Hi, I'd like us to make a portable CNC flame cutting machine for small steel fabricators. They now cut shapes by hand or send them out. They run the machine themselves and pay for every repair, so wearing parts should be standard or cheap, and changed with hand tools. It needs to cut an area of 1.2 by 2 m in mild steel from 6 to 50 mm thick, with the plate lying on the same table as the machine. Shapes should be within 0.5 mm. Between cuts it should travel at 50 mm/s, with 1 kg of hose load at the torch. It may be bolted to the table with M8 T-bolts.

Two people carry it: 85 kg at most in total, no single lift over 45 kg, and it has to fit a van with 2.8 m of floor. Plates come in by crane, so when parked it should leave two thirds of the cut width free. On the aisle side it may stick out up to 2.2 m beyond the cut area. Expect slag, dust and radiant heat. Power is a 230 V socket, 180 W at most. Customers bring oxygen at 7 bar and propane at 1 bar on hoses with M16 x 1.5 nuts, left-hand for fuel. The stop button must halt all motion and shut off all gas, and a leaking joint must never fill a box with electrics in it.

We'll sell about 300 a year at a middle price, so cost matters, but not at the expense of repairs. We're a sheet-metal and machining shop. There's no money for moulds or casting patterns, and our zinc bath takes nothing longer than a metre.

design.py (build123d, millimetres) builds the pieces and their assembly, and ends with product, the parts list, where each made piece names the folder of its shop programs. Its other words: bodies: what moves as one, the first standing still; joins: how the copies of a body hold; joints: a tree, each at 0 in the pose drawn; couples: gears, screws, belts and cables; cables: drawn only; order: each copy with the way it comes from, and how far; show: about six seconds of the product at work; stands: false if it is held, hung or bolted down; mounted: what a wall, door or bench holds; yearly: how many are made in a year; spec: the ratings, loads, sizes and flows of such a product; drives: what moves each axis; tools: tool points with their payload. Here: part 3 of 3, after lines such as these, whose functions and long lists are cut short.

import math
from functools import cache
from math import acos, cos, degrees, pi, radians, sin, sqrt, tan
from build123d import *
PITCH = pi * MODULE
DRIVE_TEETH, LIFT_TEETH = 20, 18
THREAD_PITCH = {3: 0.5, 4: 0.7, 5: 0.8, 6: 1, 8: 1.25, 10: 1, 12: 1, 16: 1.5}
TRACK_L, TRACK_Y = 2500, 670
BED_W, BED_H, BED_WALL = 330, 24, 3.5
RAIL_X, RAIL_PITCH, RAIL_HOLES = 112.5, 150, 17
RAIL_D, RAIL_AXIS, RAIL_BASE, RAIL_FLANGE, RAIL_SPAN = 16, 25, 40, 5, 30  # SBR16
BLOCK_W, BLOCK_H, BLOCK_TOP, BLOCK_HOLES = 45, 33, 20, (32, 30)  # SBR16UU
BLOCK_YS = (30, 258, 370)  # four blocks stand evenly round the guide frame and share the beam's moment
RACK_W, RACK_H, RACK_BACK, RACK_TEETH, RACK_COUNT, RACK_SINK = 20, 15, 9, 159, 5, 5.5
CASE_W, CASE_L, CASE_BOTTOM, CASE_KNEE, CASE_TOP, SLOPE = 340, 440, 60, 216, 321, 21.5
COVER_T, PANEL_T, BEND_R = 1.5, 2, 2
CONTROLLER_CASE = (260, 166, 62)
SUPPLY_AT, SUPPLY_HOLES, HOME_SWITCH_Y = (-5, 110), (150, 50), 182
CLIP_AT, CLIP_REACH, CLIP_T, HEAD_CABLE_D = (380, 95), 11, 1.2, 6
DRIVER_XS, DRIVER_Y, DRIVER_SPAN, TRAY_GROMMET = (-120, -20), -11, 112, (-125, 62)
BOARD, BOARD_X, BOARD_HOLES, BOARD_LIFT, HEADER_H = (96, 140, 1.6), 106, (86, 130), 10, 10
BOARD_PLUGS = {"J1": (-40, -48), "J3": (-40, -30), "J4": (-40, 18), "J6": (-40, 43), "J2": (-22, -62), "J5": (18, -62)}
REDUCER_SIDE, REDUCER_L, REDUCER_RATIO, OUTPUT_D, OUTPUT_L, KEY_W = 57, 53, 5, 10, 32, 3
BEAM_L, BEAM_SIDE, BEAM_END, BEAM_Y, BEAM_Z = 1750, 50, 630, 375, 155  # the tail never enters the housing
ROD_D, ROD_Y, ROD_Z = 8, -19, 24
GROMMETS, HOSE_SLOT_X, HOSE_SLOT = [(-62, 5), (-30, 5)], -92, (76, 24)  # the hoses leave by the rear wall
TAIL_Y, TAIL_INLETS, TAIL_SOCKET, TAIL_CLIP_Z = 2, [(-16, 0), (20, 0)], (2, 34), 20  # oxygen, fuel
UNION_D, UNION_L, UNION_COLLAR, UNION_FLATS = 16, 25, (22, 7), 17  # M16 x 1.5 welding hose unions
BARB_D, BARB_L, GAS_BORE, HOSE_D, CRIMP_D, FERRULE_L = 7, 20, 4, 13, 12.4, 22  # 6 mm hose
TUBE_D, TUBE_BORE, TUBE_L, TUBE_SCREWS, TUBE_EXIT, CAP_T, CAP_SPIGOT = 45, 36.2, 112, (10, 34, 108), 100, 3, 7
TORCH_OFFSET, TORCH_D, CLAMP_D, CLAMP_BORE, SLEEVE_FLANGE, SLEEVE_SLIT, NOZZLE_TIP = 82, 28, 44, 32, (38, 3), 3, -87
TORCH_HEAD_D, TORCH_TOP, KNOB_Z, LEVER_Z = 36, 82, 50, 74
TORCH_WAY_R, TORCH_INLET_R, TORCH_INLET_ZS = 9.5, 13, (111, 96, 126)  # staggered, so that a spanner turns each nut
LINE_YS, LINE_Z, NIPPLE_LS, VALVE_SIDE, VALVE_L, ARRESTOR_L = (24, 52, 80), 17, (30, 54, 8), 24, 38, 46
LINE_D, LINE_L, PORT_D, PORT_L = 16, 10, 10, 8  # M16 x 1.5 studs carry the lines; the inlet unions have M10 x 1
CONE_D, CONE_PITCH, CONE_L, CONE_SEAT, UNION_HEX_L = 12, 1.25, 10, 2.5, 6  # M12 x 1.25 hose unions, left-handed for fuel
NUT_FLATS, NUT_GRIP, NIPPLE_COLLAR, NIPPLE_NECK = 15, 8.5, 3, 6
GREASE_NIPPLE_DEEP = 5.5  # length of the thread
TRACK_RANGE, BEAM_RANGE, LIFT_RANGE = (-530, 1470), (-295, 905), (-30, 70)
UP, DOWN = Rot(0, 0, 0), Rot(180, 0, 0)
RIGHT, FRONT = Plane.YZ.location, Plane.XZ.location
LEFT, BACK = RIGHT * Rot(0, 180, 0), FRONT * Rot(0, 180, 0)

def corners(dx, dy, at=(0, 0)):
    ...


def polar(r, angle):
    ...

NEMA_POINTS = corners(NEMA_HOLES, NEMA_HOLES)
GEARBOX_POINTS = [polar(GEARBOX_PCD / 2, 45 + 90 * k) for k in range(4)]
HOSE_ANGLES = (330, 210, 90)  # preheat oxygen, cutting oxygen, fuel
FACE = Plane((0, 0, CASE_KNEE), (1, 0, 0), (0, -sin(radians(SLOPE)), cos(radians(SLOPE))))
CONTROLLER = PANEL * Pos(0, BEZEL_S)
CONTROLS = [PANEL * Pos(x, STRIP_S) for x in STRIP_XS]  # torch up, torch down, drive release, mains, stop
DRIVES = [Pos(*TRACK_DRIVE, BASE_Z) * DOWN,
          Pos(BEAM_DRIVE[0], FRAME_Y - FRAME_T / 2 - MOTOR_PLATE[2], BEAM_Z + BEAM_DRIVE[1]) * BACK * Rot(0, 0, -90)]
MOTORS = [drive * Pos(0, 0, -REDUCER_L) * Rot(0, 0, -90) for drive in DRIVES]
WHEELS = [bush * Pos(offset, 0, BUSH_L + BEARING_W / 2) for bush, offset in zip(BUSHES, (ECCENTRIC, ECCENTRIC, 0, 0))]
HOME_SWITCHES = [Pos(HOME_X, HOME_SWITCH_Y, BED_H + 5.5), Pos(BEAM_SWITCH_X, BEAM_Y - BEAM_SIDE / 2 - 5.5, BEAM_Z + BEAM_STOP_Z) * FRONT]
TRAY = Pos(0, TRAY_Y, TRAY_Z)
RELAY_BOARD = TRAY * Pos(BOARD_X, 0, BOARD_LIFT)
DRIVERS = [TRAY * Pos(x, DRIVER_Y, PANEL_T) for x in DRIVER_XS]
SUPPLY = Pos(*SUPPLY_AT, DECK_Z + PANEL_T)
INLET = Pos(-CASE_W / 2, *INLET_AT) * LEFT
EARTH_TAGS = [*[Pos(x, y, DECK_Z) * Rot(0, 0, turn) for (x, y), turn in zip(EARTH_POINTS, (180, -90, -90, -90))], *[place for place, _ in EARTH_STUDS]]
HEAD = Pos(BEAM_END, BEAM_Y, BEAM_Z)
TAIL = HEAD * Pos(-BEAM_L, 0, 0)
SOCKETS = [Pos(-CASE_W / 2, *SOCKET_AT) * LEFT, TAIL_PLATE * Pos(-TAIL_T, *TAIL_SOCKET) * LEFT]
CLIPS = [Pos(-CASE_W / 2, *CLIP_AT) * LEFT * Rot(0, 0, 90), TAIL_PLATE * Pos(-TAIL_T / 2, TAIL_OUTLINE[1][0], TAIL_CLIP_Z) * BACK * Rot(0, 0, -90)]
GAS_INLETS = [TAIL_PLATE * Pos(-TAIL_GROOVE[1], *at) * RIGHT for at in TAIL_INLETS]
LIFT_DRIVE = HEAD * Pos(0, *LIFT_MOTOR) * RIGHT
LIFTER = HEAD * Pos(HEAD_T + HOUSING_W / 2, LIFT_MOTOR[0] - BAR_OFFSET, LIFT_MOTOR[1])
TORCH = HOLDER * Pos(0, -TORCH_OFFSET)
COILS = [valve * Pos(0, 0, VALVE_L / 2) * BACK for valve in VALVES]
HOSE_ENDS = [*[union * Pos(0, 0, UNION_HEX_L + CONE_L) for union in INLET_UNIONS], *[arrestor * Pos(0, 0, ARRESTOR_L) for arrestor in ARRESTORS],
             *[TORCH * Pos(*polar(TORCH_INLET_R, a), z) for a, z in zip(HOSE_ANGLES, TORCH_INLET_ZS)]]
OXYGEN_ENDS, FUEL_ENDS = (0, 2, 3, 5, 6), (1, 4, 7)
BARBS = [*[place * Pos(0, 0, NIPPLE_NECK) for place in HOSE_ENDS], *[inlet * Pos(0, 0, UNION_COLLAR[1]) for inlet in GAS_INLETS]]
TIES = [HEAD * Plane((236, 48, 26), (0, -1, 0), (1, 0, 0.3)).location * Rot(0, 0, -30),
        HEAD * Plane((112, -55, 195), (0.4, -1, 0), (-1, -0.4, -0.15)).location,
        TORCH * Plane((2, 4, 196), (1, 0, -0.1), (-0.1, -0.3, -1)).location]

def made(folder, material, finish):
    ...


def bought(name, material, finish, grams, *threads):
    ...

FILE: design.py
def thread(male, d, z0, z1, at=(0, 0), pitch=None):
    return {"male": male, "d": d, "pitch": pitch or THREAD_PITCH[d], "from": [*at, z0], "to": [*at, z1]}


def cone_thread(z, at=(0, 0)):
    return thread(True, CONE_D, z - CONE_L, z, at, CONE_PITCH)


def line_nipple(length):
    return bought(f"hexagon nipple M16 x 1.5, {length + 2 * LINE_L} long, brass", "brass", "brass", 30 + 2.5 * length,
                  thread(True, LINE_D, 0, -LINE_L), thread(True, LINE_D, length, length + LINE_L))


ALLOY, EXTRUDED, SHEET, C45, BRASS = "aluminium 6061-T6", "aluminium 6063-T6", "steel DC01", "steel C45", "brass C360"
BLUE, DARK, GREY = "#7388c4 paint", "#1d1c1f paint", "#4b4b50 paint"
STEPPER = "NEMA stepper motor 23, 56 x 56, D shaft 8, 1.2 N m, 2.8 A"
REDUCER = "planetary reducer for NEMA 23, 5:1, 6 N m, clamp hub, keyed shaft 10"
GEAR_MOTOR = "planetary gear motor 36 mm, 24 V 0.6 A, 27 rpm, 189:1, 1.5 N m, with suppression capacitors"
CNC = "CNC cutting controller 24 V 15 W, 5.7 inch LCD, two axes, USB"
WHEEL_BEARING = "double-row angular contact ball bearing 3200-2RS, 10 x 30 x 14"
LIFT_BUTTON, STOP_BUTTON = "metal push button M22 with 28 mm bezel, momentary, 1 NO", "stop push button 16 mm, latching, red, 2 NC, 3 A"
TOGGLE, ROCKER = "miniature toggle switch MTS-102, 3 A", "red rocker switch KCD1-201N, snap-in, two poles, 6 A 250 V"
GAS_VALVE = "solenoid valve 2/2 for oxygen and fuel gas, closed at rest, M16 x 1.5, 15 bar, 24 V 8 W"
MACHINE_TORCH = "three-hose machine cutting torch, barrel 28, with hand valves, inlets M12 x 1.25, the fuel's left-handed"
POWER_SUPPLY = "enclosed power supply 24 V 200 W, 8.8 A, 215 x 115 x 30, with terminal cover"
# Set screws and the screws of rails, racks, drives, beam guide and head go in with medium thread lock, which a size doesn't name
STANDARD = {
    "ISO4762 M3x12": ["Lift motor screw"],
    "ISO4762 M4x14": ["Stepper screw"],
    "ISO4762 M4x35": ["Frame stop screw"],
    "ISO4762 M5x12": ["Rail screw", "End plate screw", "Block screw", "Reducer screw"],
    "ISO4762 M5x16": ["Mesh screw", "Pinch screw"],
    "ISO4762 M5x20": ["Track rack screw", "Head screw", "Lap screw"],
    "ISO4762 M5x25": ["Track stop screw"],
    "ISO4762 M5x35": ["Manifold screw"],
    "ISO4762 M5x40": ["Housing screw"],
    "ISO4762 M5x90": ["Tail screw"],
    "ISO4762 M6x20": ["Frame screw"],
    "ISO7380 M3x8": ["Board screw", "Inlet screw"],
    "ISO7380 M4x6": ["Supply screw"],
    "ISO7380 M4x8": ["Driver screw", "Tab screw"],
    "ISO7380 M4x10": ["Earth screw", "Earth stud screw", "Strap screw", "Tray screw", "Panel screw", "Shield screw", "Cover screw", "Clip screw"],
    "ISO7380 M4x16": ["Post screw", "Bezel screw"],
    "ISO7380 M4x30": ["Beam rack screw"],
    "ISO7380 M6x6": ["Home flag screw"],
    "ISO7380 M6x12": ["Lift stop screw"],
    "ISO4026 M3x4": ["Pinion set screw"],
    "ISO4026 M4x4": ["Motor cover set screw"],
    "ISO4032 M4": ["Earth nut"],
    "ISO7040 M8": ["Axle nut"],
    "ISO7089 M5": ["Mesh washer"],
    "ISO2338 3x10": ["Housing dowel"],
    "ISO2338 5x16": ["Frame dowel"],
    "CLINCH M3": ["Inlet nut"],
    "CLINCH M4": ["Tray nut", "Tab nut", "Bezel nut", "Clip nut"],
    "STANDOFF M3x10": ["Board standoff"],
    "STANDOFF M4x22": ["Shield standoff"],
}
BRIGHT = ("Cover screw", "Panel screw", "Shield screw", "Earth screw", "Earth stud screw")
PIECES = {
    "Track bed": made("track_bed", EXTRUDED, "aluminium"),
    "Track rack": made("track_rack", C45, "zinc steel"),
    "Track end plate": made("track_end_plate", SHEET, DARK),
    "Base plate": made("base_plate", ALLOY, "aluminium"),
    "Guide frame": made("guide_frame", ALLOY, "aluminium"),
    "Wheel bush": made("wheel_bush", C45, "blackened steel"),
    "Eccentric bush": made("eccentric_bush", C45, "blackened steel"),
    "Guide wheel": made("guide_wheel", "bearing steel 100Cr6", "ground steel"),
    "Wheel axle": made("wheel_axle", C45, "blackened steel"),
    "Track motor plate": made("track_motor_plate", ALLOY, "aluminium"),
    "Beam motor plate": made("beam_motor_plate", ALLOY, "aluminium"),
    "Drive pinion": made("drive_pinion", C45, "blackened steel"),
    "Supply strap": made("supply_strap", SHEET, "zinc steel"),
    "Tray post": made("tray_post", ALLOY, "aluminium"),
    "Tray": made("tray", SHEET, "zinc steel"),
    "Relay board": made("relay_board", "FR4", "green plastic"),
    "Right panel": made("right_panel", SHEET, DARK),
    "Left panel": made("left_panel", SHEET, DARK),
    "Heat shield": made("heat_shield", SHEET, DARK),
    "Cover": made("cover", SHEET, BLUE),
    "Wiper": made("wiper", "felt", "dark grey felt"),
    "Beam": made("beam", EXTRUDED, "aluminium"),
    "Running rod": made("running_rod", "hardened shaft steel", "chrome"),
    "Beam rack": made("beam_rack", C45, "steel"),
    "Tail cover": made("tail_cover", SHEET, "zinc steel"),
    "Tail plate": made("tail_plate", ALLOY, "aluminium"),
    "Fuel inlet": {**made("fuel_inlet", BRASS, "brass"), "threads": [thread(True, UNION_D, -3, -UNION_L)]},
    "Oxygen inlet": {**made("oxygen_inlet", BRASS, "brass"), "threads": [thread(True, UNION_D, -3, -UNION_L)]},
    "Head plate": made("head_plate", ALLOY, GREY),
    "Lift pinion": made("lift_pinion", C45, "blackened steel"),
    "Motor cover": made("motor_cover", ALLOY, "polished aluminium"),
    "Motor cap": made("motor_cap", ALLOY, "polished aluminium"),
    "Lifter housing": made("lifter_housing", ALLOY, GREY),
    "Gas manifold": made("gas_manifold", BRASS, "brass"),
    "Lift bar": made("lift_bar", C45, "blackened steel"),
    "Guide rod": made("guide_rod", "hardened shaft steel", "dark grey steel"),
    "Holder arm": made("holder_arm", ALLOY, GREY),
    "Torch clamp": made("torch_clamp", ALLOY, "aluminium"),
    "Insulating sleeve": made("insulating_sleeve", "phenolic laminate", "#4a2f24 plastic"),
    **{name: {"bought": size, **({"finish": "zinc steel"} if name in BRIGHT else {})} for size, names in STANDARD.items() for name in names},
    "Guide rail": bought("supported round rail SBR16 x 2500, hardened shaft", "steel", "dark grey steel", 6100),
    "Slider block": bought("open linear ball bush block SBR16UU with wipers, 774 N", "aluminium", "aluminium", 150,
                           *[thread(False, 5, BLOCK_TOP, BLOCK_TOP - 12, at) for at in corners(*BLOCK_HOLES)]),
    "Track stop": bought("steel spacer 10 x 5.3 x 12", "steel", "blackened steel", 5),
    "Beam stop": bought("steel spacer 12 x 4.3 x 25", "steel", "blackened steel", 19),
    "Beam stop screw": bought("low head cap screw DIN 7984 M6 x 8", "steel", "blackened steel", 3.5, thread(True, 6, 0, -8)),  # the tail one is also the home flag
    "Tail post": bought("steel spacer 10 x 5.3 x 60", "steel", "zinc steel", 27),
    "Square nut": bought("square nut DIN 557 M5", "steel", "zinc steel", 1.4, thread(False, 5, 0, 4)),
    "Bearing outer ring": bought(WHEEL_BEARING, "bearing steel 100Cr6", "steel", 35),
    "Bearing inner ring": bought(WHEEL_BEARING, "bearing steel 100Cr6", "steel", 15),
    "Circlip": {**bought("bore circlip DIN 472 30 x 1.2, groove 31.4 x 1.3", "spring steel", "blackened steel", 2), "flexible": True},
    "Axle washer": bought("thick hardened washer DIN 6340 M8, 8.4 x 23 x 4", "steel C45", "blackened steel", 11),
    "Beam rack spring": bought("disc spring 8 x 4.2 x 0.2, 0.45 high", "spring steel", "blackened steel", 0.06),
    "Reducer case": bought(REDUCER, "steel", "aluminium", 640, *[thread(False, 5, 0, -10, at) for at in NEMA_POINTS],
                           *[thread(False, 4, -REDUCER_L, 10 - REDUCER_L, at) for at in NEMA_POINTS]),
    "Reducer sun": bought(REDUCER, "steel", "steel", 70),
    "Reducer shaft": bought(REDUCER, "steel", "ground steel", 100),
    "Stepper motor": bought(STEPPER, "laminated steel", "black paint", 480),
    "Stepper rotor": bought(STEPPER, "steel", "ground steel", 220),
    "Home switch": bought("inductive proximity switch M12 x 1, flush, 4 mm, NPN, 24 V", "brass", "nickel", 30, thread(True, 12, 0, 55)),
    "Home switch nut": bought("panel nut M12 x 1", "brass", "nickel", 4, thread(False, 12, 0, 4)),
    "Socket nut": bought("panel nut M12 x 1", "brass", "nickel", 4, thread(False, 12, 0, 4)),
    "Power supply": bought(POWER_SUPPLY, "aluminium", "aluminium", 660, *[thread(False, 4, 0, 5, at) for at in corners(*SUPPLY_HOLES)]),
    "Earth tag": bought("crimp ring terminal M4, 1.5-2.5 mm2", "copper", "tinned", 1),
    "Terminal cover": bought(POWER_SUPPLY, "PC V0", "clear", 3),
    "Inlet mat": bought("flame-retardant filter mat, 45 ppi, 120 x 66 x 5, self-adhesive rim", "foam", "black rubber", 1.2),
    "Outlet mat": bought("flame-retardant filter mat, 45 ppi, 240 x 54 x 5, self-adhesive rim", "foam", "black rubber", 2),
    "Cable clip": {**bought("nylon P-clip 6 mm, 10 wide, M4, black", "PA6", "black plastic", 0.65), "flexible": True},
    "Earth washer": bought("serrated lock washer DIN 6798 A 4.3", "spring steel", "zinc steel", 0.2),
    "Stepper driver": bought("stepper driver DM542, 20 to 50 V, 4.2 A", "aluminium", "black paint", 280),
    "Mains inlet": bought("IEC appliance inlet C14, 250 V, with 3.15 A fuse, line filter and plug retaining bail, screwed", "PA6 V0", "black plastic", 45),
    "Head cable socket": bought("M12 panel socket, 8 pins, A-coded, 2 A", "brass", "nickel", 14, thread(True, 12, 0, -9), thread(True, 12, 4, 13)),
    "Head cable plug": bought("M12 cable plug, 8 pins, A-coded, 2 A", "TPU", "black plastic", 15, thread(False, 12, 0, 7)),
    "Controller": bought(CNC, "ABS", "#e6eaee plastic", 1650),
    "Screen": bought(CNC, "glass", "#4d4a72 plastic", 110),
    "Function keys": bought(CNC, "PET", "#b4b8c4 plastic", 5),
    "Keypad": bought(CNC, "PET", "#a9adc6 plastic", 15),
    "Start key": bought(CNC, "PET", "#8fc4ae plastic", 2),
    "Pause key": bought(CNC, "PET", "#d9909c plastic", 2),
    "Lift button body": bought(LIFT_BUTTON, "stainless steel 304", "stainless steel", 29, thread(True, 22, 0, -16, pitch=1)),
    "Lift button": bought(LIFT_BUTTON, "stainless steel 304", "dark grey steel", 5),
    "Lift button nut": bought("panel nut M22 x 1", "brass", "nickel", 5, thread(False, 22, 0, 3, pitch=1)),
    "Release switch": bought(TOGGLE, "brass", "nickel", 4, thread(True, 6, -COVER_T, 7.5, pitch=0.75)),
    "Release lever": bought(TOGGLE, "brass", "chrome", 0.6),
    "Release switch nut": bought("panel nut M6 x 0.75", "brass", "nickel", 0.5, thread(False, 6, 0, 2, pitch=0.75)),
    "Mains switch": bought(ROCKER, "PA6 V0", "black plastic", 7),
    "Mains rocker": bought(ROCKER, "PC", "#b0203a plastic", 1.5),
    "Stop button body": bought(STOP_BUTTON, "PA6", "black plastic", 8, thread(True, 16, 0, -16, pitch=1)),
    "Stop button": bought(STOP_BUTTON, "PC", "#9c1830 plastic", 2),
    "Stop button nut": bought("panel nut M16 x 1", "brass", "nickel", 3, thread(False, 16, 0, 3, pitch=1)),
    "Grommet": bought("rubber grommet for a 12 mm hole, bore 8, 2.5 mm panel", "rubber EPDM", "black rubber", 0.8),
    "Tray grommet": bought("rubber grommet for a 12 mm hole, bore 6, 2 mm panel", "rubber EPDM", "black rubber", 0.9),
    "Motor grommet": bought("rubber grommet for an 8 mm hole, bore 3.5, 5 mm panel", "rubber EPDM", "black rubber", 0.6),
    "Lift motor": bought(GEAR_MOTOR, "steel", "zinc steel", 390, *[thread(False, 3, 0, -7, at) for at in GEARBOX_POINTS]),
    "Lift motor shaft": bought(GEAR_MOTOR, "steel", "steel", 25),
    "Lift bush": bought("solid bronze bush ISO 4379, 20 x 23 x 15", "phosphor bronze", "bronze", 13),
    "Guide bush": bought("wrapped composite bush 12 x 14 x 15", "mild steel strip with sintered bronze and PTFE lining", "tin-plated steel", 4.6),
    "Pinion bush": bought("wrapped composite bush 12 x 14 x 8", "mild steel strip with sintered bronze and PTFE lining", "tin-plated steel", 2.5),
    "Lift buffer": bought("hollow rubber buffer 11.5 x 20 x 12, 60 Shore A", "rubber NBR", "black rubber", 3),
    "Lift stop washer": bought("large or penny washer ISO7093 M6, 18 x 1.6, zinc steel", "steel", "zinc steel", 2.8),
    "Grease nipple": bought("grease nipple M6, DIN 71412 B, 45 degrees", "zinc steel", "zinc steel", 6.1, thread(True, 6, -GREASE_NIPPLE_DEEP, 0)),
    "Manifold plug": bought("hexagon screw plug M6 x 7, brass", "brass", "brass", 4.5, thread(True, 6, 0, -7)),
    "Sealing ring": bought("soft copper sealing ring DIN 7603 A, 6 x 10 x 1", "copper", "copper", 0.4),
    # Left-hand threads are listed like right-hand ones. Studs in the manifold and the valves are sealed, and fixed at their angle, by an anaerobic sealant approved for oxygen
    **{name: entry for gas, hand in (("Oxygen", "right-hand"), ("Fuel", "left-hand")) for name, entry in {
        f"{gas} bulkhead nut": bought(f"bulkhead nut M16 x 1.5 {hand}, 21 across flats", "brass", "brass", 8, thread(False, UNION_D, 0, 5)),
        f"{gas} union": bought(f"welding hose union M12 x 1.25 {hand}, stud M10 x 1", "brass", "brass", 19, thread(True, PORT_D, 0, -PORT_L), cone_thread(UNION_HEX_L + CONE_L)),
        f"{gas} nut": bought(f"welding hose swivel nut M12 x 1.25 {hand}", "brass", "brass", 10, thread(False, CONE_D, -NUT_GRIP, NIPPLE_COLLAR, pitch=CONE_PITCH)),
        f"{gas} arrestor": bought(f"flashback arrestor with check valve ISO 5175-1 for {gas.lower()}, M16 x 1.5 to M12 x 1.25 {hand}", "brass", "brass", 105,
                                  thread(True, LINE_D, 0, -LINE_L), cone_thread(ARRESTOR_L))}.items()},
    "Hose nipple": bought("cone nipple for an M12 x 1.25 swivel nut, 6 mm hose", "brass", "brass", 6),
    "Ferrule": bought("crimp ferrule for 6 x 13 welding hose", "stainless steel 304", "stainless steel", 5),
    **{f"{line} nipple": line_nipple(length) for line, length in zip(("Preheat", "Cutting", "Fuel"), NIPPLE_LS)},
    "Gas valve body": bought(GAS_VALVE, "brass", "brass", 140, thread(False, LINE_D, 0, LINE_L + 2), thread(False, LINE_D, VALVE_L, VALVE_L - LINE_L - 2)),
    "Gas valve coil": bought(GAS_VALVE, "copper in PA6", "black plastic", 95),
    "Hose tie": {**bought("cable tie 4.8 x 200, nylon", "PA6", "white plastic", 1), "flexible": True},
    "Torch barrel": bought(MACHINE_TORCH, "brass", "chrome", 220, thread(True, 22, -28, -44, pitch=1.5)),
    "Torch head": bought(MACHINE_TORCH, "brass", "brass", 400, *[cone_thread(z, polar(TORCH_INLET_R, a)) for a, z in zip(HOSE_ANGLES, TORCH_INLET_ZS)]),
    "Fuel knob": bought(MACHINE_TORCH, "aluminium", "#b8402c paint", 10),
    "Preheat knob": bought(MACHINE_TORCH, "aluminium", "#587c98 paint", 10),
    "Oxygen lever": bought(MACHINE_TORCH, "brass", "brass", 22),
    "Nozzle": bought("cutting nozzle no. 2, cone seat, four preheat passages", "copper", "dark grey steel", 50),
    "Nozzle nut": bought("nozzle nut M22 x 1.5", "brass", "brass", 55, thread(False, 22, -29, -49, pitch=1.5)),
}


# Order of assembly

ABOVE, BELOW, HEAD_SIDE, TAIL_SIDE, BEFORE, BEHIND = (0, 0, 1), (0, 0, -1), (1, 0, 0), (-1, 0, 0), (0, -1, 0), (0, 1, 0)
OUTSIDE, INSIDE = tuple(FACE.z_dir), tuple(-FACE.z_dir)


def point(place, *local):
    return [round(v, 3) for v in (place * Pos(*local or (0, 0, 0))).position]


def axis(place, *local):
    return [round(v, 5) for v in (place * Pos(*local or (0, 0, 1))).position - place.position]


def put(names, way=ABOVE, travel=40, numbers=(1,), **more):
    names = [names] if isinstance(names, str) else names
    return {"put": [name if name[0] == "@" else f"{name}-{n}" for name in names for n in numbers], **(more or {"from": list(way), "travel": travel})}


def first(count, after=0):
    return range(after + 1, after + count + 1)


def group(name, steps, way, travel, **more):
    return [{"group": name, "steps": steps}, put("@" + name, way, travel, **more)]


def members(steps):
    return [name for step in steps for name in (members(step["steps"]) if "group" in step else step["put"]) if name[0] != "@"]


def drive_steps(n, name, plate, drive_path, mesh_path, whole=False):
    out, four = axis(DRIVES[n - 1]), first(4, 4 * n - 4)
    gear = [put(["Reducer case", "Reducer sun", "Reducer shaft"], numbers=[n]),
            put("Drive pinion", out, 40, [n]), put("Pinion set screw", axis(DRIVES[n - 1], 0, 1, 0), 30, [n]),
            put(plate, out, 50), put("Reducer screw", out, 40, four)]
    back = [-v for v in out]
    motor = [put(["Stepper motor", "Stepper rotor"], back, 160, [n]), put("Stepper screw", back, 160, four)]
    on_bench, in_place = (motor, []) if whole else ([], motor)
    return [*group(name, gear + on_bench, out, 0, path=drive_path), put("Mesh washer", numbers=four, path=mesh_path), put("Mesh screw", numbers=four, path=mesh_path), *in_place]


def wheel_steps(n):
    wheel = [put("Guide wheel", numbers=[n]), put(["Bearing outer ring", "Bearing inner ring"], BEHIND, 30, [n]), put("Circlip", BEHIND, 20, [n])]
    return group(f"wheel {n}", wheel, BEHIND, 100)


def rack_steps(n):
    """A length of rack slides into the bed with its nuts hanging on its screws, and is tightened against the shoulder."""
    four = first(4, 4 * n - 4)
    return group(f"rack {n}", [put("Track rack", numbers=[n]), put("Track rack screw", numbers=four), put("Square nut", BELOW, 20, four)], BEHIND, TRACK_L)


def hose_end_steps(*ends):
    """Nipple, nut and ferrule are crimped to the hose on the bench; the nut then screws them to their union."""
    steps = []
    for k in ends:
        nut = put("Fuel nut", numbers=[FUEL_ENDS.index(k) + 1]) if k in FUEL_ENDS else put("Oxygen nut", numbers=[OXYGEN_ENDS.index(k) + 1])
        out = axis(HOSE_ENDS[k])
        steps += group(f"hose end {k + 1}", [put("Hose nipple", numbers=[k + 1]), {**nut, "from": out}, put("Ferrule", out, 40, [k + 1])], out, 20)
    return steps


def earth_steps(numbers, way):
    return [put("Earth washer", way, 20, numbers), put("Earth tag", way, 20, numbers)]


TRACK_STEPS = [
    put("Track bed"), *[step for n in first(RACK_COUNT) for step in rack_steps(n)],
    put("Guide rail", numbers=first(2)), put("Rail screw", numbers=first(64)), put("Home flag screw"),
    put("Track end plate", BEFORE), put("End plate screw", BEFORE, 30, first(2)),
    put("Track end plate", BEHIND, 40, [2]), put("End plate screw", BEHIND, 30, first(2, 2)),
]

CHASSIS_STEPS = [
    put("Base plate"), put("Frame dowel", numbers=first(2)), put("Guide frame"), put("Frame screw", BELOW, 50, first(4)),
    *drive_steps(1, "track drive", "Track motor plate", [[0, 0, -100]], [[0, 0, 160]]),
    put("Home switch", ABOVE, 70), put("Home switch nut"), put("Home switch", BEFORE, 70, [2]), put("Home switch nut", BEFORE, 40, [2]),
    put("Beam stop", BEHIND), put("Frame stop screw", BEHIND, 60),
    *group("supply", [put(["Power supply", "Terminal cover"]), put("Supply strap", BELOW, 20, first(2)), put("Supply screw", BELOW, 20, first(4))], ABOVE, 60),
    put("Strap screw", numbers=first(4)), *earth_steps(first(4), ABOVE), put("Earth screw", numbers=first(4)),
    put("Tray post", numbers=first(2)), put("Post screw", BELOW, 50, first(2)),
]
BLOCK_STEPS = [put("Slider block", BEFORE, 630 + BLOCK_YS[k], [k + 1, k + 4]) for k in (2, 1, 0)]
WHEEL_STEPS = [
    put("Block screw", ABOVE, 160, first(24)), put(["Wheel bush", "Eccentric bush"], BEHIND, 140, first(2)), *[step for n in first(4) for step in wheel_steps(n)],
    put("Wheel axle", BEHIND, 150, first(4)), put("Axle washer", BEFORE, 40, first(4)), put("Axle nut", BEFORE, 40, first(4)),
]
BEAM_STEPS = [
    put("Beam"), put("Running rod", HEAD_SIDE, BEAM_L + 10, first(2)), put("Beam rack", BEFORE),
    put("Beam rack spring", BEFORE, 40, first(11)), put("Beam rack screw", BEFORE, 50, first(12)),
    put("Beam stop screw", BEFORE), put("Grommet", numbers=first(2)),
    put("Head plate", HEAD_SIDE), put("Head screw", HEAD_SIDE, 40, first(4)), put("Housing dowel", HEAD_SIDE, 20, first(2)),
    put(["Lift motor", "Lift motor shaft"], TAIL_SIDE, path=[[-25, 0, 0], [0, 0, 60]]), put("Lift motor screw", HEAD_SIDE, 40, first(4)),
    put("Lift pinion", HEAD_SIDE), put("Pinion set screw", BEHIND, 70, [3]),
    *group("motor cover", [put("Motor cover"), put("Motor cap", TAIL_SIDE), put("Motor grommet", BEHIND)], TAIL_SIDE, 120), put("Motor cover set screw", BEFORE, 30, first(3)),
    *group("lifter", [put("Lifter housing"), put("Lift bush", BELOW), put("Lift bush", numbers=[2]), put("Guide bush", BELOW), put("Pinion bush", TAIL_SIDE),
                      put("Grease nipple", BEFORE), put("Lift bar", ABOVE, 230)], HEAD_SIDE, 50), put("Housing screw", HEAD_SIDE, 60, first(2)),
    *group("manifold", [put("Gas manifold"), put("Sealing ring", BEFORE), put("Manifold plug", BEFORE), put(["Oxygen union", "Fuel union"], TAIL_SIDE)], HEAD_SIDE, 70),
    put("Manifold screw", HEAD_SIDE, 50, first(4)), *hose_end_steps(0, 1),
    # Each valve is screwed on before its coil is slid over its tube
    *[step for n, line in ((3, "Fuel"), (1, "Preheat"), (2, "Cutting")) for step in (put(f"{line} nipple", HEAD_SIDE, 100), put(["Gas valve body", "Gas valve coil"], HEAD_SIDE, 40, [n]))],
    put("Fuel arrestor", HEAD_SIDE, 100), put("Oxygen arrestor", HEAD_SIDE, 100, first(2)), *hose_end_steps(4, 2, 3),
]
TAIL_STEPS = [
    put("Beam stop screw", BEFORE, 40, [2]),
    *group("tail", [put("Tail plate"), put("Head cable socket", TAIL_SIDE, 40, [2]),
                    *[step for gas, n in (("Oxygen", 9), ("Fuel", 10)) for step in group(f"{gas.lower()} inlet", [put(f"{gas} inlet"), put("Ferrule", HEAD_SIDE, 40, [n])], HEAD_SIDE, 40)],
                    put(["Oxygen bulkhead nut", "Fuel bulkhead nut"], TAIL_SIDE), put("Tail post", HEAD_SIDE, 40, first(4)), put("Tail cover", HEAD_SIDE)], TAIL_SIDE, 60),
    put("Tail screw", TAIL_SIDE, 100, first(4)), put("Head cable plug", TAIL_SIDE, 40, [2]), put("Cable clip", BEHIND, 20, [2]), put("Clip screw", BEHIND, 20, [2]),
]
BEAM_DRIVE_STEPS = drive_steps(2, "beam drive", "Beam motor plate", [[0, -20, 0], [0, 0, 12], [0, -12, 0], [0, 0, 240]], [[0, -80, 0], [0, 0, 260]], whole=True)
PANEL_STEPS = [
    *group("right panel", [put("Right panel"), put("Tab nut", INSIDE, 15), put("Tab nut", BEFORE, 15, [2]), put("Shield standoff", TAIL_SIDE, 50, first(6)), put("Wiper", TAIL_SIDE)], HEAD_SIDE, 80),
    put("Panel screw", HEAD_SIDE, 40, first(4)), put("Heat shield", HEAD_SIDE), put("Shield screw", HEAD_SIDE, 30, first(6)),
    *group("left panel", [put("Left panel"), put("Tab nut", INSIDE, 15, [3]), put("Tab nut", BEFORE, 15, [4]), put("Inlet nut", HEAD_SIDE, 20, first(2)), put("Clip nut", HEAD_SIDE),
                          put("Mains inlet", TAIL_SIDE, 60), put("Inlet screw", TAIL_SIDE, 20, first(2)), put("Head cable socket", TAIL_SIDE), put("Socket nut", HEAD_SIDE),
                          put("Earth stud screw", TAIL_SIDE), *earth_steps([5], HEAD_SIDE), put("Earth nut", HEAD_SIDE),
                          put("Wiper", HEAD_SIDE, 20, [2]), put("Inlet mat", HEAD_SIDE)], TAIL_SIDE, 80),
    put("Panel screw", TAIL_SIDE, 40, first(4, 4)),
]
CLOSING_STEPS = [
    *group("tray", [put("Tray"), put("Tray grommet"), put("Tray nut", BELOW, 20, first(4)), put("Board standoff", BELOW, 20, first(6)), put("Stepper driver", numbers=first(2)),
                    put("Driver screw", ABOVE, 50, first(4)), put("Relay board"), put("Board screw", numbers=first(6))], ABOVE, 150, path=[[0, 0, 8], [0, -100, 0], [0, -200, 60], [0, 0, 100]]),
    put("Tray screw", ABOVE, 100, first(4)),
    *group("cover", [put("Cover"), put("Bezel nut", INSIDE, 20, first(4)),
                     put("Earth stud screw", BEHIND, 20, [2]), *earth_steps([6], BEFORE), put("Earth nut", BEFORE, 20, [2]), put("Outlet mat", BEFORE),
                     put(["Controller", "Screen", "Function keys", "Keypad", "Start key", "Pause key"], OUTSIDE, 90), put("Bezel screw", OUTSIDE, 30, first(4)),
                     *[put(["Lift button body", "Lift button"], OUTSIDE, 50, [n]) for n in first(2)], put("Lift button nut", INSIDE, 40, first(2)),
                     put(["Release switch", "Release lever"], INSIDE), put("Release switch nut", OUTSIDE), put(["Mains switch", "Mains rocker"], OUTSIDE),
                     put(["Stop button body", "Stop button"], OUTSIDE, 50), put("Stop button nut", INSIDE)], ABOVE, 300),
    put("Cover screw", BEFORE, 30, first(3)), put("Cover screw", BEHIND, 30, first(3, 3)), put("Tab screw", OUTSIDE, 30, [1, 3]), put("Tab screw", BEHIND, 30, [2, 4]),
    put("Head cable plug", TAIL_SIDE), put("Cable clip", TAIL_SIDE), put("Clip screw", TAIL_SIDE),
]
TORCH_STEPS = [
    put("Guide rod", ABOVE, 160), put("Lift buffer", BELOW, 50), put("Lift buffer", ABOVE, 20, [2]), put("Holder arm", BELOW, 55), put("Pinch screw", HEAD_SIDE),
    put("Lift stop washer"), put("Lift stop screw"), put("Torch clamp", HEAD_SIDE, 60), put("Lap screw", HEAD_SIDE, 40, first(2)), put("Insulating sleeve"),
    put(["Torch barrel", "Torch head", "Fuel knob", "Preheat knob", "Oxygen lever"], ABOVE, 80), put("Pinch screw", HEAD_SIDE, 40, [2]),
    put("Nozzle", BELOW, 20), put("Nozzle nut", BELOW, 65), *hose_end_steps(7, 5, 6),
]
# Hoses and leads are drawn through the beam before its ends are fitted; the eccentrics are set before the beam drive and the tray go in. The steps list only pieces
ORDER = [
    *TRACK_STEPS,
    *BLOCK_STEPS, put("Track stop", numbers=first(4)), put("Track stop screw", numbers=first(4)),
    *group("chassis", CHASSIS_STEPS, ABOVE, 60), *WHEEL_STEPS, *PANEL_STEPS,
    *group("beam", BEAM_STEPS + TORCH_STEPS, HEAD_SIDE, 1400),
    *TAIL_STEPS, *BEAM_DRIVE_STEPS, *CLOSING_STEPS,
    {"put": [f"Hose tie-{n}" for n in first(3)], "in_place": "tied"},
]

# What moves

SMALL_BODIES = {
    **{f"wheel {n}": [f"Guide wheel-{n}", f"Bearing outer ring-{n}", f"Circlip-{n}"] for n in first(4)},
    **{f"{name} pinion": [f"Drive pinion-{n}", f"Reducer shaft-{n}", f"Pinion set screw-{n}"] for n, name in enumerate(("track", "beam"), 1)},
    **{f"{name} rotor": [f"Stepper rotor-{n}", f"Reducer sun-{n}"] for n, name in enumerate(("track", "beam"), 1)},
    "lift pinion": ["Lift pinion-1", "Lift motor shaft-1", "Pinion set screw-3"],
    "fuel knob": ["Fuel knob-1"], "preheat knob": ["Preheat knob-1"], "oxygen lever": ["Oxygen lever-1"],
    "up button": ["Lift button-1"], "down button": ["Lift button-2"], "release lever": ["Release lever-1"],
    "mains rocker": ["Mains rocker-1"], "stop button": ["Stop button-1"],
}


def link(steps, *more):
    return [name for name in members(steps) if not any(name in body for body in [*SMALL_BODIES.values(), ["Lift bar-1"]])] + list(more)


def joint(name, kind, on, place, limits=None, moves=None):
    return {"name": name, "type": kind, "on": on, "moves": moves or name, "at": point(place), "axis": axis(place), **({"range": list(limits)} if limits else {})}


JOINTS = [
    joint("track", "slide", "track", Pos(RAIL_X, CASE_L / 2, BED_H + RAIL_AXIS) * BACK, TRACK_RANGE, "carriage"),
    joint("beam", "slide", "carriage", Pos(0, BEAM_Y + ROD_Y, BEAM_Z) * RIGHT, BEAM_RANGE),
    joint("lift", "slide", "beam", LIFTER, LIFT_RANGE, "torch"),
    *[joint(f"{name} {part}", "hinge", "carriage", place) for name, place in zip(("track", "beam"), DRIVES) for part in ("pinion", "rotor")],
    *[joint(f"wheel {n}", "hinge", "carriage", place) for n, place in enumerate(WHEELS, 1)],
    joint("lift pinion", "hinge", "beam", LIFT_DRIVE),
    joint("fuel knob", "hinge", "torch", TORCH * Pos(20, 0, KNOB_Z) * RIGHT),
    joint("preheat knob", "hinge", "torch", TORCH * Pos(-20, 0, KNOB_Z) * LEFT),
    joint("oxygen lever", "hinge", "torch", TORCH * Pos(-20, 0, LEVER_Z) * LEFT, (0, 90)),
    *[joint(name, "slide", "carriage", CONTROLS[k] * DOWN, (0, 3)) for name, k in (("up button", 0), ("down button", 1), ("stop button", 4))],
    joint("release lever", "hinge", "carriage", CONTROLS[2] * Pos(0, 0, 6) * LEFT, (0, 14)),
    joint("mains rocker", "hinge", "carriage", CONTROLS[3] * Pos(0, 0, 2) * RIGHT, (0, 12)),
]
DRIVE_TURN, LIFT_TURN = 360 / (DRIVE_TEETH * PITCH), 360 / (LIFT_TEETH * PITCH)  # degrees of a pinion for each mm
COUPLES = [
    # The track pinion runs along all five lengths of rack; the one that it stands on is named
    {"follows": "track pinion", "drive": "track", "ratio": -DRIVE_TURN, "between": ["Drive pinion-1", "Track rack-2"]},
    {"follows": "beam pinion", "drive": "beam", "ratio": DRIVE_TURN, "between": ["Drive pinion-2", "Beam rack-1"]},
    {"follows": "lift pinion", "drive": "lift", "ratio": -LIFT_TURN, "between": ["Lift pinion-1", "Lift bar-1"]},
    *[{"follows": f"{name} rotor", "drive": f"{name} pinion", "ratio": REDUCER_RATIO, "between": [f"Reducer sun-{n}", f"Reducer shaft-{n}"], "unit": True}
      for n, name in enumerate(("track", "beam"), 1)],
    # The wheels are idlers that drive nothing; the two eccentrics press all four on the rods
    *[{"follows": f"wheel {n}", "drive": "beam", "between": [f"Guide wheel-{n}", f"Running rod-{(n + 1) // 2}"], "friction": True} for n in first(4)],
]
JOINS = [
    # Dowels, bushes and buffers hold by interference; nuts and standoffs are self-clinching, and the sheet flows into their undercut
    *[[f"{name}-{n}", seat, "press"] for name, numbers, seat in (
        ("Frame dowel", first(2), "Base plate-1"), ("Housing dowel", first(2), "Head plate-1"), ("Lift bush", first(2), "Lifter housing-1"),
        ("Lift buffer", first(2), "Guide rod-1"), ("Guide bush", [1], "Lifter housing-1"), ("Pinion bush", [1], "Lifter housing-1"), ("Clip nut", [1], "Left panel-1"),
        ("Tray nut", first(4), "Tray-1"), ("Board standoff", first(6), "Tray-1"), ("Bezel nut", first(4), "Cover-1"),
        ("Tab nut", [1, 2], "Right panel-1"), ("Shield standoff", first(6), "Right panel-1"), ("Tab nut", [3, 4], "Left panel-1"),
        ("Inlet nut", first(2), "Left panel-1")) for n in numbers],
    *[[f"Bearing outer ring-{n}", f"Guide wheel-{n}", "press"] for n in first(4)],
    *[[f"Running rod-{n}", "Beam-1", "crimp"] for n in first(2)],  # a roller closes the groove's lips on the rod; it can't lift, but must slide a little as the beam warms, which is to be tested
    ["Wiper-1", "Right panel-1", "glue"], ["Wiper-2", "Left panel-1", "glue"], ["Inlet mat-1", "Left panel-1", "glue"], ["Outlet mat-1", "Cover-1", "glue"],
    *[[f"Reducer sun-{n}", f"Stepper rotor-{n}", "clamp"] for n in first(2)],
    *[[f"Ferrule-{n}", barb, "crimp"] for n, barb in enumerate([*[f"Hose nipple-{k}" for k in first(8)], "Oxygen inlet-1", "Fuel inlet-1"], 1)],
    ["Mains switch-1", "Cover-1", "snap"], ["Holder arm-1", "Lift bar-1", "clamp"], ["Holder arm-1", "Guide rod-1", "clamp"],
    ["Torch clamp-1", "Insulating sleeve-1", "clamp"], ["Insulating sleeve-1", "Torch barrel-1", "clamp"],
]


# Cables and hoses

def end(body, place, local, way):
    return [body, point(place, *local), axis(place, *way)]


def cable(d, finish, start, between, finish_at):
    """Points between the ends that are given bare belong to the first body; their direction follows their neighbours."""
    stations = [start, *[p if isinstance(p, list) else [start[0], list(p)] for p in between], finish_at]
    for before, here, after in zip(stations, stations[1:], stations[2:]):
        if len(here) == 2:
            way = (Vector(here[1]) - Vector(before[1])).normalized() + (Vector(after[1]) - Vector(here[1])).normalized()
            here.append([round(v, 3) for v in way.normalized()])
    return {"d": d, "finish": finish, "through": stations}


def against(station):
    return [*station[:2], [-v for v in station[2]]]


def from_far_end(hose):
    return {**hose, "through": [against(station) for station in hose["through"][::-1]]}


def torch_hose(k, finish, loop, before=()):
    """From an arrestor, through the three ties, down to the torch."""
    tied = [end(body, tie, (*polar(HOSE_D / sqrt(3), 30 + 120 * k), 0), ABOVE) for body, tie in zip(("beam", "beam", "torch"), TIES)]
    return cable(HOSE_D, finish, end("beam", BARBS[2 + k], (0, 0, BARB_L), ABOVE), [*before, tied[0], *loop, *tied[1:]], end("torch", BARBS[5 + k], (0, 0, BARB_L), BELOW))


OXYGEN_HOSE, FUEL_HOSE = "#1f5fa8 rubber", "#e07a1f rubber"  # blue for oxygen and orange for propane, as in ISO 3821
WIRE, SIGNAL, MAINS, EARTH = "black rubber", "grey plastic", "brown plastic", "#9bb51c plastic"


def at_controller(x):
    return end("carriage", CONTROLLER, (x, CONTROLLER_CASE[1] / 2 - 12, -51), BEHIND)


def at_board(plug):
    return end("carriage", RELAY_BOARD * Pos(*BOARD_PLUGS[plug]), (0, 0, BOARD[2] + HEADER_H), ABOVE)


def at_earth(k):
    return end("carriage", EARTH_TAGS[k], (0, 17, 3.3), BEHIND)


def in_clip(body, k, way):
    return end(body, CLIPS[k], (-CLIP_REACH, 0, HEAD_CABLE_D / 2 + CLIP_T), way)


def at_driver(k, y):
    return end("carriage", DRIVERS[k], (42.5, y, 25), ABOVE)


def at_supply(y):
    return end("carriage", SUPPLY, (-105.5, y, 10), TAIL_SIDE)


def at_control(k, depth, x=0):
    return end("carriage", CONTROLS[k], (x, 0, -depth), BELOW)


def lead(d, finish, start, between, other):
    """Both ends are given with the way out of their terminal."""
    return cable(d, finish, start, between, against(other))


def head_lead(k, between, other):
    """From the tail socket, along the beam's upper channel and up through a grommet: the motor's lead has one, the valves' leads share the other."""
    (x, y), aside, bunch = GROMMETS[min(k, 1)], 3.2 * (k - 1.5), polar(1.9, 120 * k) if k else (0, 0)
    inside = [end("beam", TAIL, (0, y + aside, 7), HEAD_SIDE), end("beam", TAIL, (70, y + aside, 18), HEAD_SIDE), end("beam", HEAD, (x - 70, y + aside, 18), HEAD_SIDE),
              end("beam", HEAD, (x - 15, y + aside, 10), HEAD_SIDE), end("beam", HEAD, (x + bunch[0], y + bunch[1], BEAM_SIDE / 2), ABOVE)]
    return lead(3, WIRE, end("beam", SOCKETS[1], (-aside, 0, -9), BELOW), [*inside, *between], other)


def beam_hose(k, finish, y, bend, out):
    """In one length from a tail union, along the beam at y, and from x = bend out by its rear slot to the manifold."""
    inside = [end("beam", TAIL, (0, (y + TAIL_INLETS[k][0]) / 2 - 1.5 * (2 * k - 1), -2), Vector(1, 0.15 * (1 - 2 * k), -0.1).normalized()),
              end("beam", TAIL, (70, y, -6), HEAD_SIDE), end("beam", HEAD, (bend, y, -6), HEAD_SIDE), end("beam", HEAD, out, Vector(1, 1.2, 0.45).normalized())]
    return lead(HOSE_D, finish, end("beam", BARBS[8 + k], (0, 0, BARB_L), ABOVE), inside, end("beam", BARBS[k], (0, 0, BARB_L), ABOVE))


# Supply rails
#   230 V, 180 W: fused and filtered inlet, two-pole rocker, power supply. Inlet, power supply, left panel and cover are each earthed to a screw of their own in the base plate.
#   24 V, 8.8 A at most: power supply to J1 of the relay board, behind a 6.3 A fuse. It feeds the controller (J5, 0.6 A).
#   24 V for drives, 4.5 A: through relay K1, which the closed stop button (J2) holds in. Stop cuts all three drives and shuts all three gas valves;
#   its second contact ends the program in the controller, so that no valve opens when it is released.
# Loads and inputs
#   Track and beam steppers, 2.8 A a phase: a 4.2 A driver each, fed from J4 and J3; step, direction and enable come from the controller.
#   Lift motor, 0.2 A at work: bridge U1 reverses and brakes it, and chops its current at the rated 0.6 A, so that it stalls with its rated 150 N; at each end a buffer takes the rotor's energy.
#   Without power, the friction of its 189:1 gear holds the torch's 0.17 N m.
#   Preheat oxygen, fuel and cutting oxygen valves, 0.33 A each: K2, K3 and K4. The torch's hand valves only set the flame.
#   Motor and valves go from J6 by the panel socket, the head cable and the tail socket through the beam. The controller works relays and bridge by J5.
#   Both home switches, both lift buttons and the release toggle: inputs of the controller.
#   No plug of the board fits another's header, but for the two like feeds of the drivers.
# Every lead of the controller has a loop, so that it lifts out of the cover to be unplugged; the cover's other leads are reached through its opening.
# A cable of several cores is one line, and ends on its header or terminal without its plug or crimp sleeve
CABLES = [
    lead(5, MAINS, end("carriage", INLET, (0, -6, -48), BELOW), [(-88, 232, 135), (-70, 275, 190), (15, 264, 222)], at_control(3, 20, -4)),
    lead(5, MAINS, at_control(3, 20, 4), [(30, 250, 212), (-40, 205, 198), (-105, 162, 160), (-140, 150, 116)], at_supply(38)),
    lead(3, EARTH, at_earth(0), [(-138, 131, 87)], at_supply(19)),
    lead(3, EARTH, at_earth(1), [(-108, 178, 104), (-110, 186, 160), (-134, 226, 194)], at_earth(4)),
    lead(3, EARTH, at_earth(2), [(-98, 202, 110)], end("carriage", INLET, (0, 10, -48), BELOW)),
    lead(3, EARTH, at_earth(3), [(-116, 228, 88), (-142, 252, 125), (-154, 250, 236), (-146, 290, 298), (-84, 404, 307)], at_earth(5)),
    lead(5, WIRE, at_supply(-28.5), [(-134, 83, 111), (-100, 94, 131), (60, 160, 128), (112, 214, 165), (85, 252, 254), (72, 284, 276)], at_board("J1")),
    lead(4, WIRE, at_board("J4"), [(40, 385, 281), (-50, 365, 285)], at_driver(0, 8)),
    lead(4, WIRE, at_board("J3"), [(46, 335, 280)], at_driver(1, 8)),
    lead(5, SIGNAL, at_controller(116), [(135, 270, 285), (156, 352, 298), (127, 375, 300), (96, 338, 306), (125, 296, 280)], at_board("J5")),
    lead(3, WIRE, at_control(4, 31, -2), [(109, 260, 241), (113, 288, 288)], at_board("J2")),
    lead(4, SIGNAL, at_controller(-116), [(-122, 280, 285), (-135, 371, 281), (-112, 391, 286), (-91, 363, 293), (-82, 322, 290)], at_driver(0, -28)),
    lead(4, SIGNAL, at_controller(22), [(16, 270, 290), (-30, 356, 306), (-13, 386, 308), (15, 362, 306), (20, 320, 292)], at_driver(1, -28)),
    lead(5, WIRE, at_driver(0, 28), [(-85, 353, 286), (-109, 296, 277), (-112, 255, 240), (-104, 240, 186)], end("carriage", MOTORS[0], (0, -34.2, -49), BEFORE)),
    lead(5, WIRE, at_driver(1, 28), [(32, 348, 291), (42, 295, 280), (64, 256, 232), (66, 216, 200)], end("carriage", MOTORS[1], (0, -34.2, -49), BEFORE)),
    lead(3, SIGNAL, at_control(0, 31), [(-96, 252, 215), (-92, 205, 170), (-90, 181, 187), (-95, 220, 225)], at_controller(-98)),
    lead(3, SIGNAL, at_control(1, 31), [(-49, 241, 208), (-47, 190, 174), (-45, 167, 193), (-48, 222, 220)], at_controller(-49)),
    lead(3, SIGNAL, at_control(2, 16), [(-3, 242, 208), (1, 190, 175), (-1, 166, 194), (-1, 222, 219)], at_controller(0)),
    lead(3, SIGNAL, at_control(4, 31, 2), [(106, 252, 215), (122, 200, 175), (116, 179, 192), (102, 221, 224)], at_controller(98)),
    lead(3, SIGNAL, end("carriage", HOME_SWITCHES[0], (0, 0, 62), ABOVE), [(30, 180, 135), (-8, 150, 158), (-22, 140, 181), (-22, 221, 220)], at_controller(-24)),
    lead(3, SIGNAL, end("carriage", HOME_SWITCHES[1], (0, 0, 62), ABOVE), [(-82, 230, 162), (-71, 160, 158), (-70, 141, 183), (-72, 222, 218)], at_controller(-72)),
    lead(6, WIRE, at_board("J6"), [(42, 409, 285), (-98, 416, 272), end("carriage", TRAY, (*TRAY_GROMMET, 8), BELOW), end("carriage", TRAY, (*TRAY_GROMMET, -90), BELOW)],
         end("carriage", SOCKETS[0], (0, 0, -9), BELOW)),
    lead(HEAD_CABLE_D, WIRE, end("carriage", SOCKETS[0], (0, 0, 46), ABOVE),
         [(-246, 380, 96), (-216, 338, 88), (-180, 352, 84), in_clip("carriage", 0, BEHIND), (-196, 455, 70), (-330, 530, 24), (-520, 570, 6), (-820, 590, 6), (-1000, 720, 6),
          ["beam", [-1120, 700, 10]], ["beam", [-1090, 560, 60]], ["beam", [-1110, 445, 165]], in_clip("beam", 1, BEHIND), ["beam", [-1240, 421, 187], list(TAIL_SIDE)], ["beam", [-1261, 399, 188], list(BEFORE)]],
         end("beam", SOCKETS[1], (0, 0, 46), ABOVE)),
    head_lead(0, [(552, 382, 202), end("beam", LIFT_DRIVE, (24, 0, -TUBE_EXIT), TAIL_SIDE)], end("beam", LIFT_DRIVE, (9, 0, -TUBE_EXIT), HEAD_SIDE)),
    head_lead(1, [(618, 384, 226), (672, 396, 246), (704, 399, 250)], end("beam", COILS[0], (0, 0, 55), ABOVE)),
    head_lead(2, [(618, 392, 222), (680, 420, 244), (728, 427, 250)], end("beam", COILS[1], (0, 0, 55), ABOVE)),
    head_lead(3, [(616, 400, 216), (652, 440, 232), (676, 453, 268)], end("beam", COILS[2], (0, 0, 55), ABOVE)),
    beam_hose(0, OXYGEN_HOSE, -3, -127, (-81, 24, 2)),
    beam_hose(1, FUEL_HOSE, 11, -142, (-89, 45, 5)),
    torch_hose(0, OXYGEN_HOSE, [(926, 406, 204), (944, 390, 284), (858, 354, 358)]),
    torch_hose(1, OXYGEN_HOSE, [(912, 416, 226), (848, 376, 318)]),
    from_far_end(torch_hose(2, FUEL_HOSE, [(901, 412, 232), (854, 388, 296)], [end("beam", HEAD, (202, 64, 27), Vector(1, -0.9, 0.3).normalized())])),
]

product = {
    "name": "Portable CNC flame cutting machine",
    "yearly": 300,
    "pieces": PIECES,
    "bodies": {
        "track": members(TRACK_STEPS),
        "carriage": link(BLOCK_STEPS + CHASSIS_STEPS + WHEEL_STEPS + PANEL_STEPS + BEAM_DRIVE_STEPS + CLOSING_STEPS),
        "beam": link(BEAM_STEPS + TAIL_STEPS, "Hose tie-1", "Hose tie-2"),  # the ties hang on the hoses alone, and are listed with the nearest link
        "torch": link(TORCH_STEPS, "Lift bar-1", "Hose tie-3"),
        **SMALL_BODIES,
    },
    "joins": JOINS,
    "joints": JOINTS,
    "couples": COUPLES,
    # Half the holding torque of 1.2 N m, through 5:1 at 90%, gives 270 N at the 10 mm pitch radius. The lifter's 1.5 N m at 90% gives 150 N at 9 mm.
    "drives": [
        {"joint": "track", "by": ["Stepper motor-1", "Stepper rotor-1"], "rated": 270, "peak": 480, "speed": 50},
        {"joint": "beam", "by": ["Stepper motor-2", "Stepper rotor-2"], "rated": 270, "peak": 480, "speed": 50},
        {"joint": "lift", "by": ["Lift motor-1", "Lift motor shaft-1"], "rated": 150, "peak": 150, "speed": 25},
    ],
    "tools": [{"on": "Nozzle-1", "at": point(TORCH, 0, 0, NOZZLE_TIP), "payload_kg": 1}],
    "cables": CABLES,
    "order": ORDER,
    "show": [
        {"move": {"lift": 70}, "seconds": 0.6},
        {"move": {"track": -200, "beam": -150}, "seconds": 0.8},
        {"move": {"lift": 0}, "seconds": 0.6},
        {"move": {"beam": 650}, "seconds": 1.2, "steady": True},
        {"move": {"track": 900}, "seconds": 1.6, "steady": True},
        {"move": {"track": -200, "beam": -150}, "seconds": 2, "steady": True},
        {"move": {"lift": 70}, "seconds": 0.6},
    ],
    "stands": False,
    "mounted": ["Track bed-1"],  # the user's M8 T-bolts hold the bed to the cutting table
    "spec": {
        "grams": 65000,  # estimated from others of its size; this design weighs 74,300
        "volts": 230,
        "watts": 180,
        "flows": [
            {"of": "propane", "bar": 1, "in": point(GAS_INLETS[1], 0, 0, 5 - UNION_L), "out": point(TORCH, 0, 2.8, NOZZLE_TIP + 2)},
            {"of": "oxygen", "bar": 7, "in": point(GAS_INLETS[0], 0, 0, 5 - UNION_L), "out": point(TORCH, 0, 0, NOZZLE_TIP + 2)},
        ],
    },
}
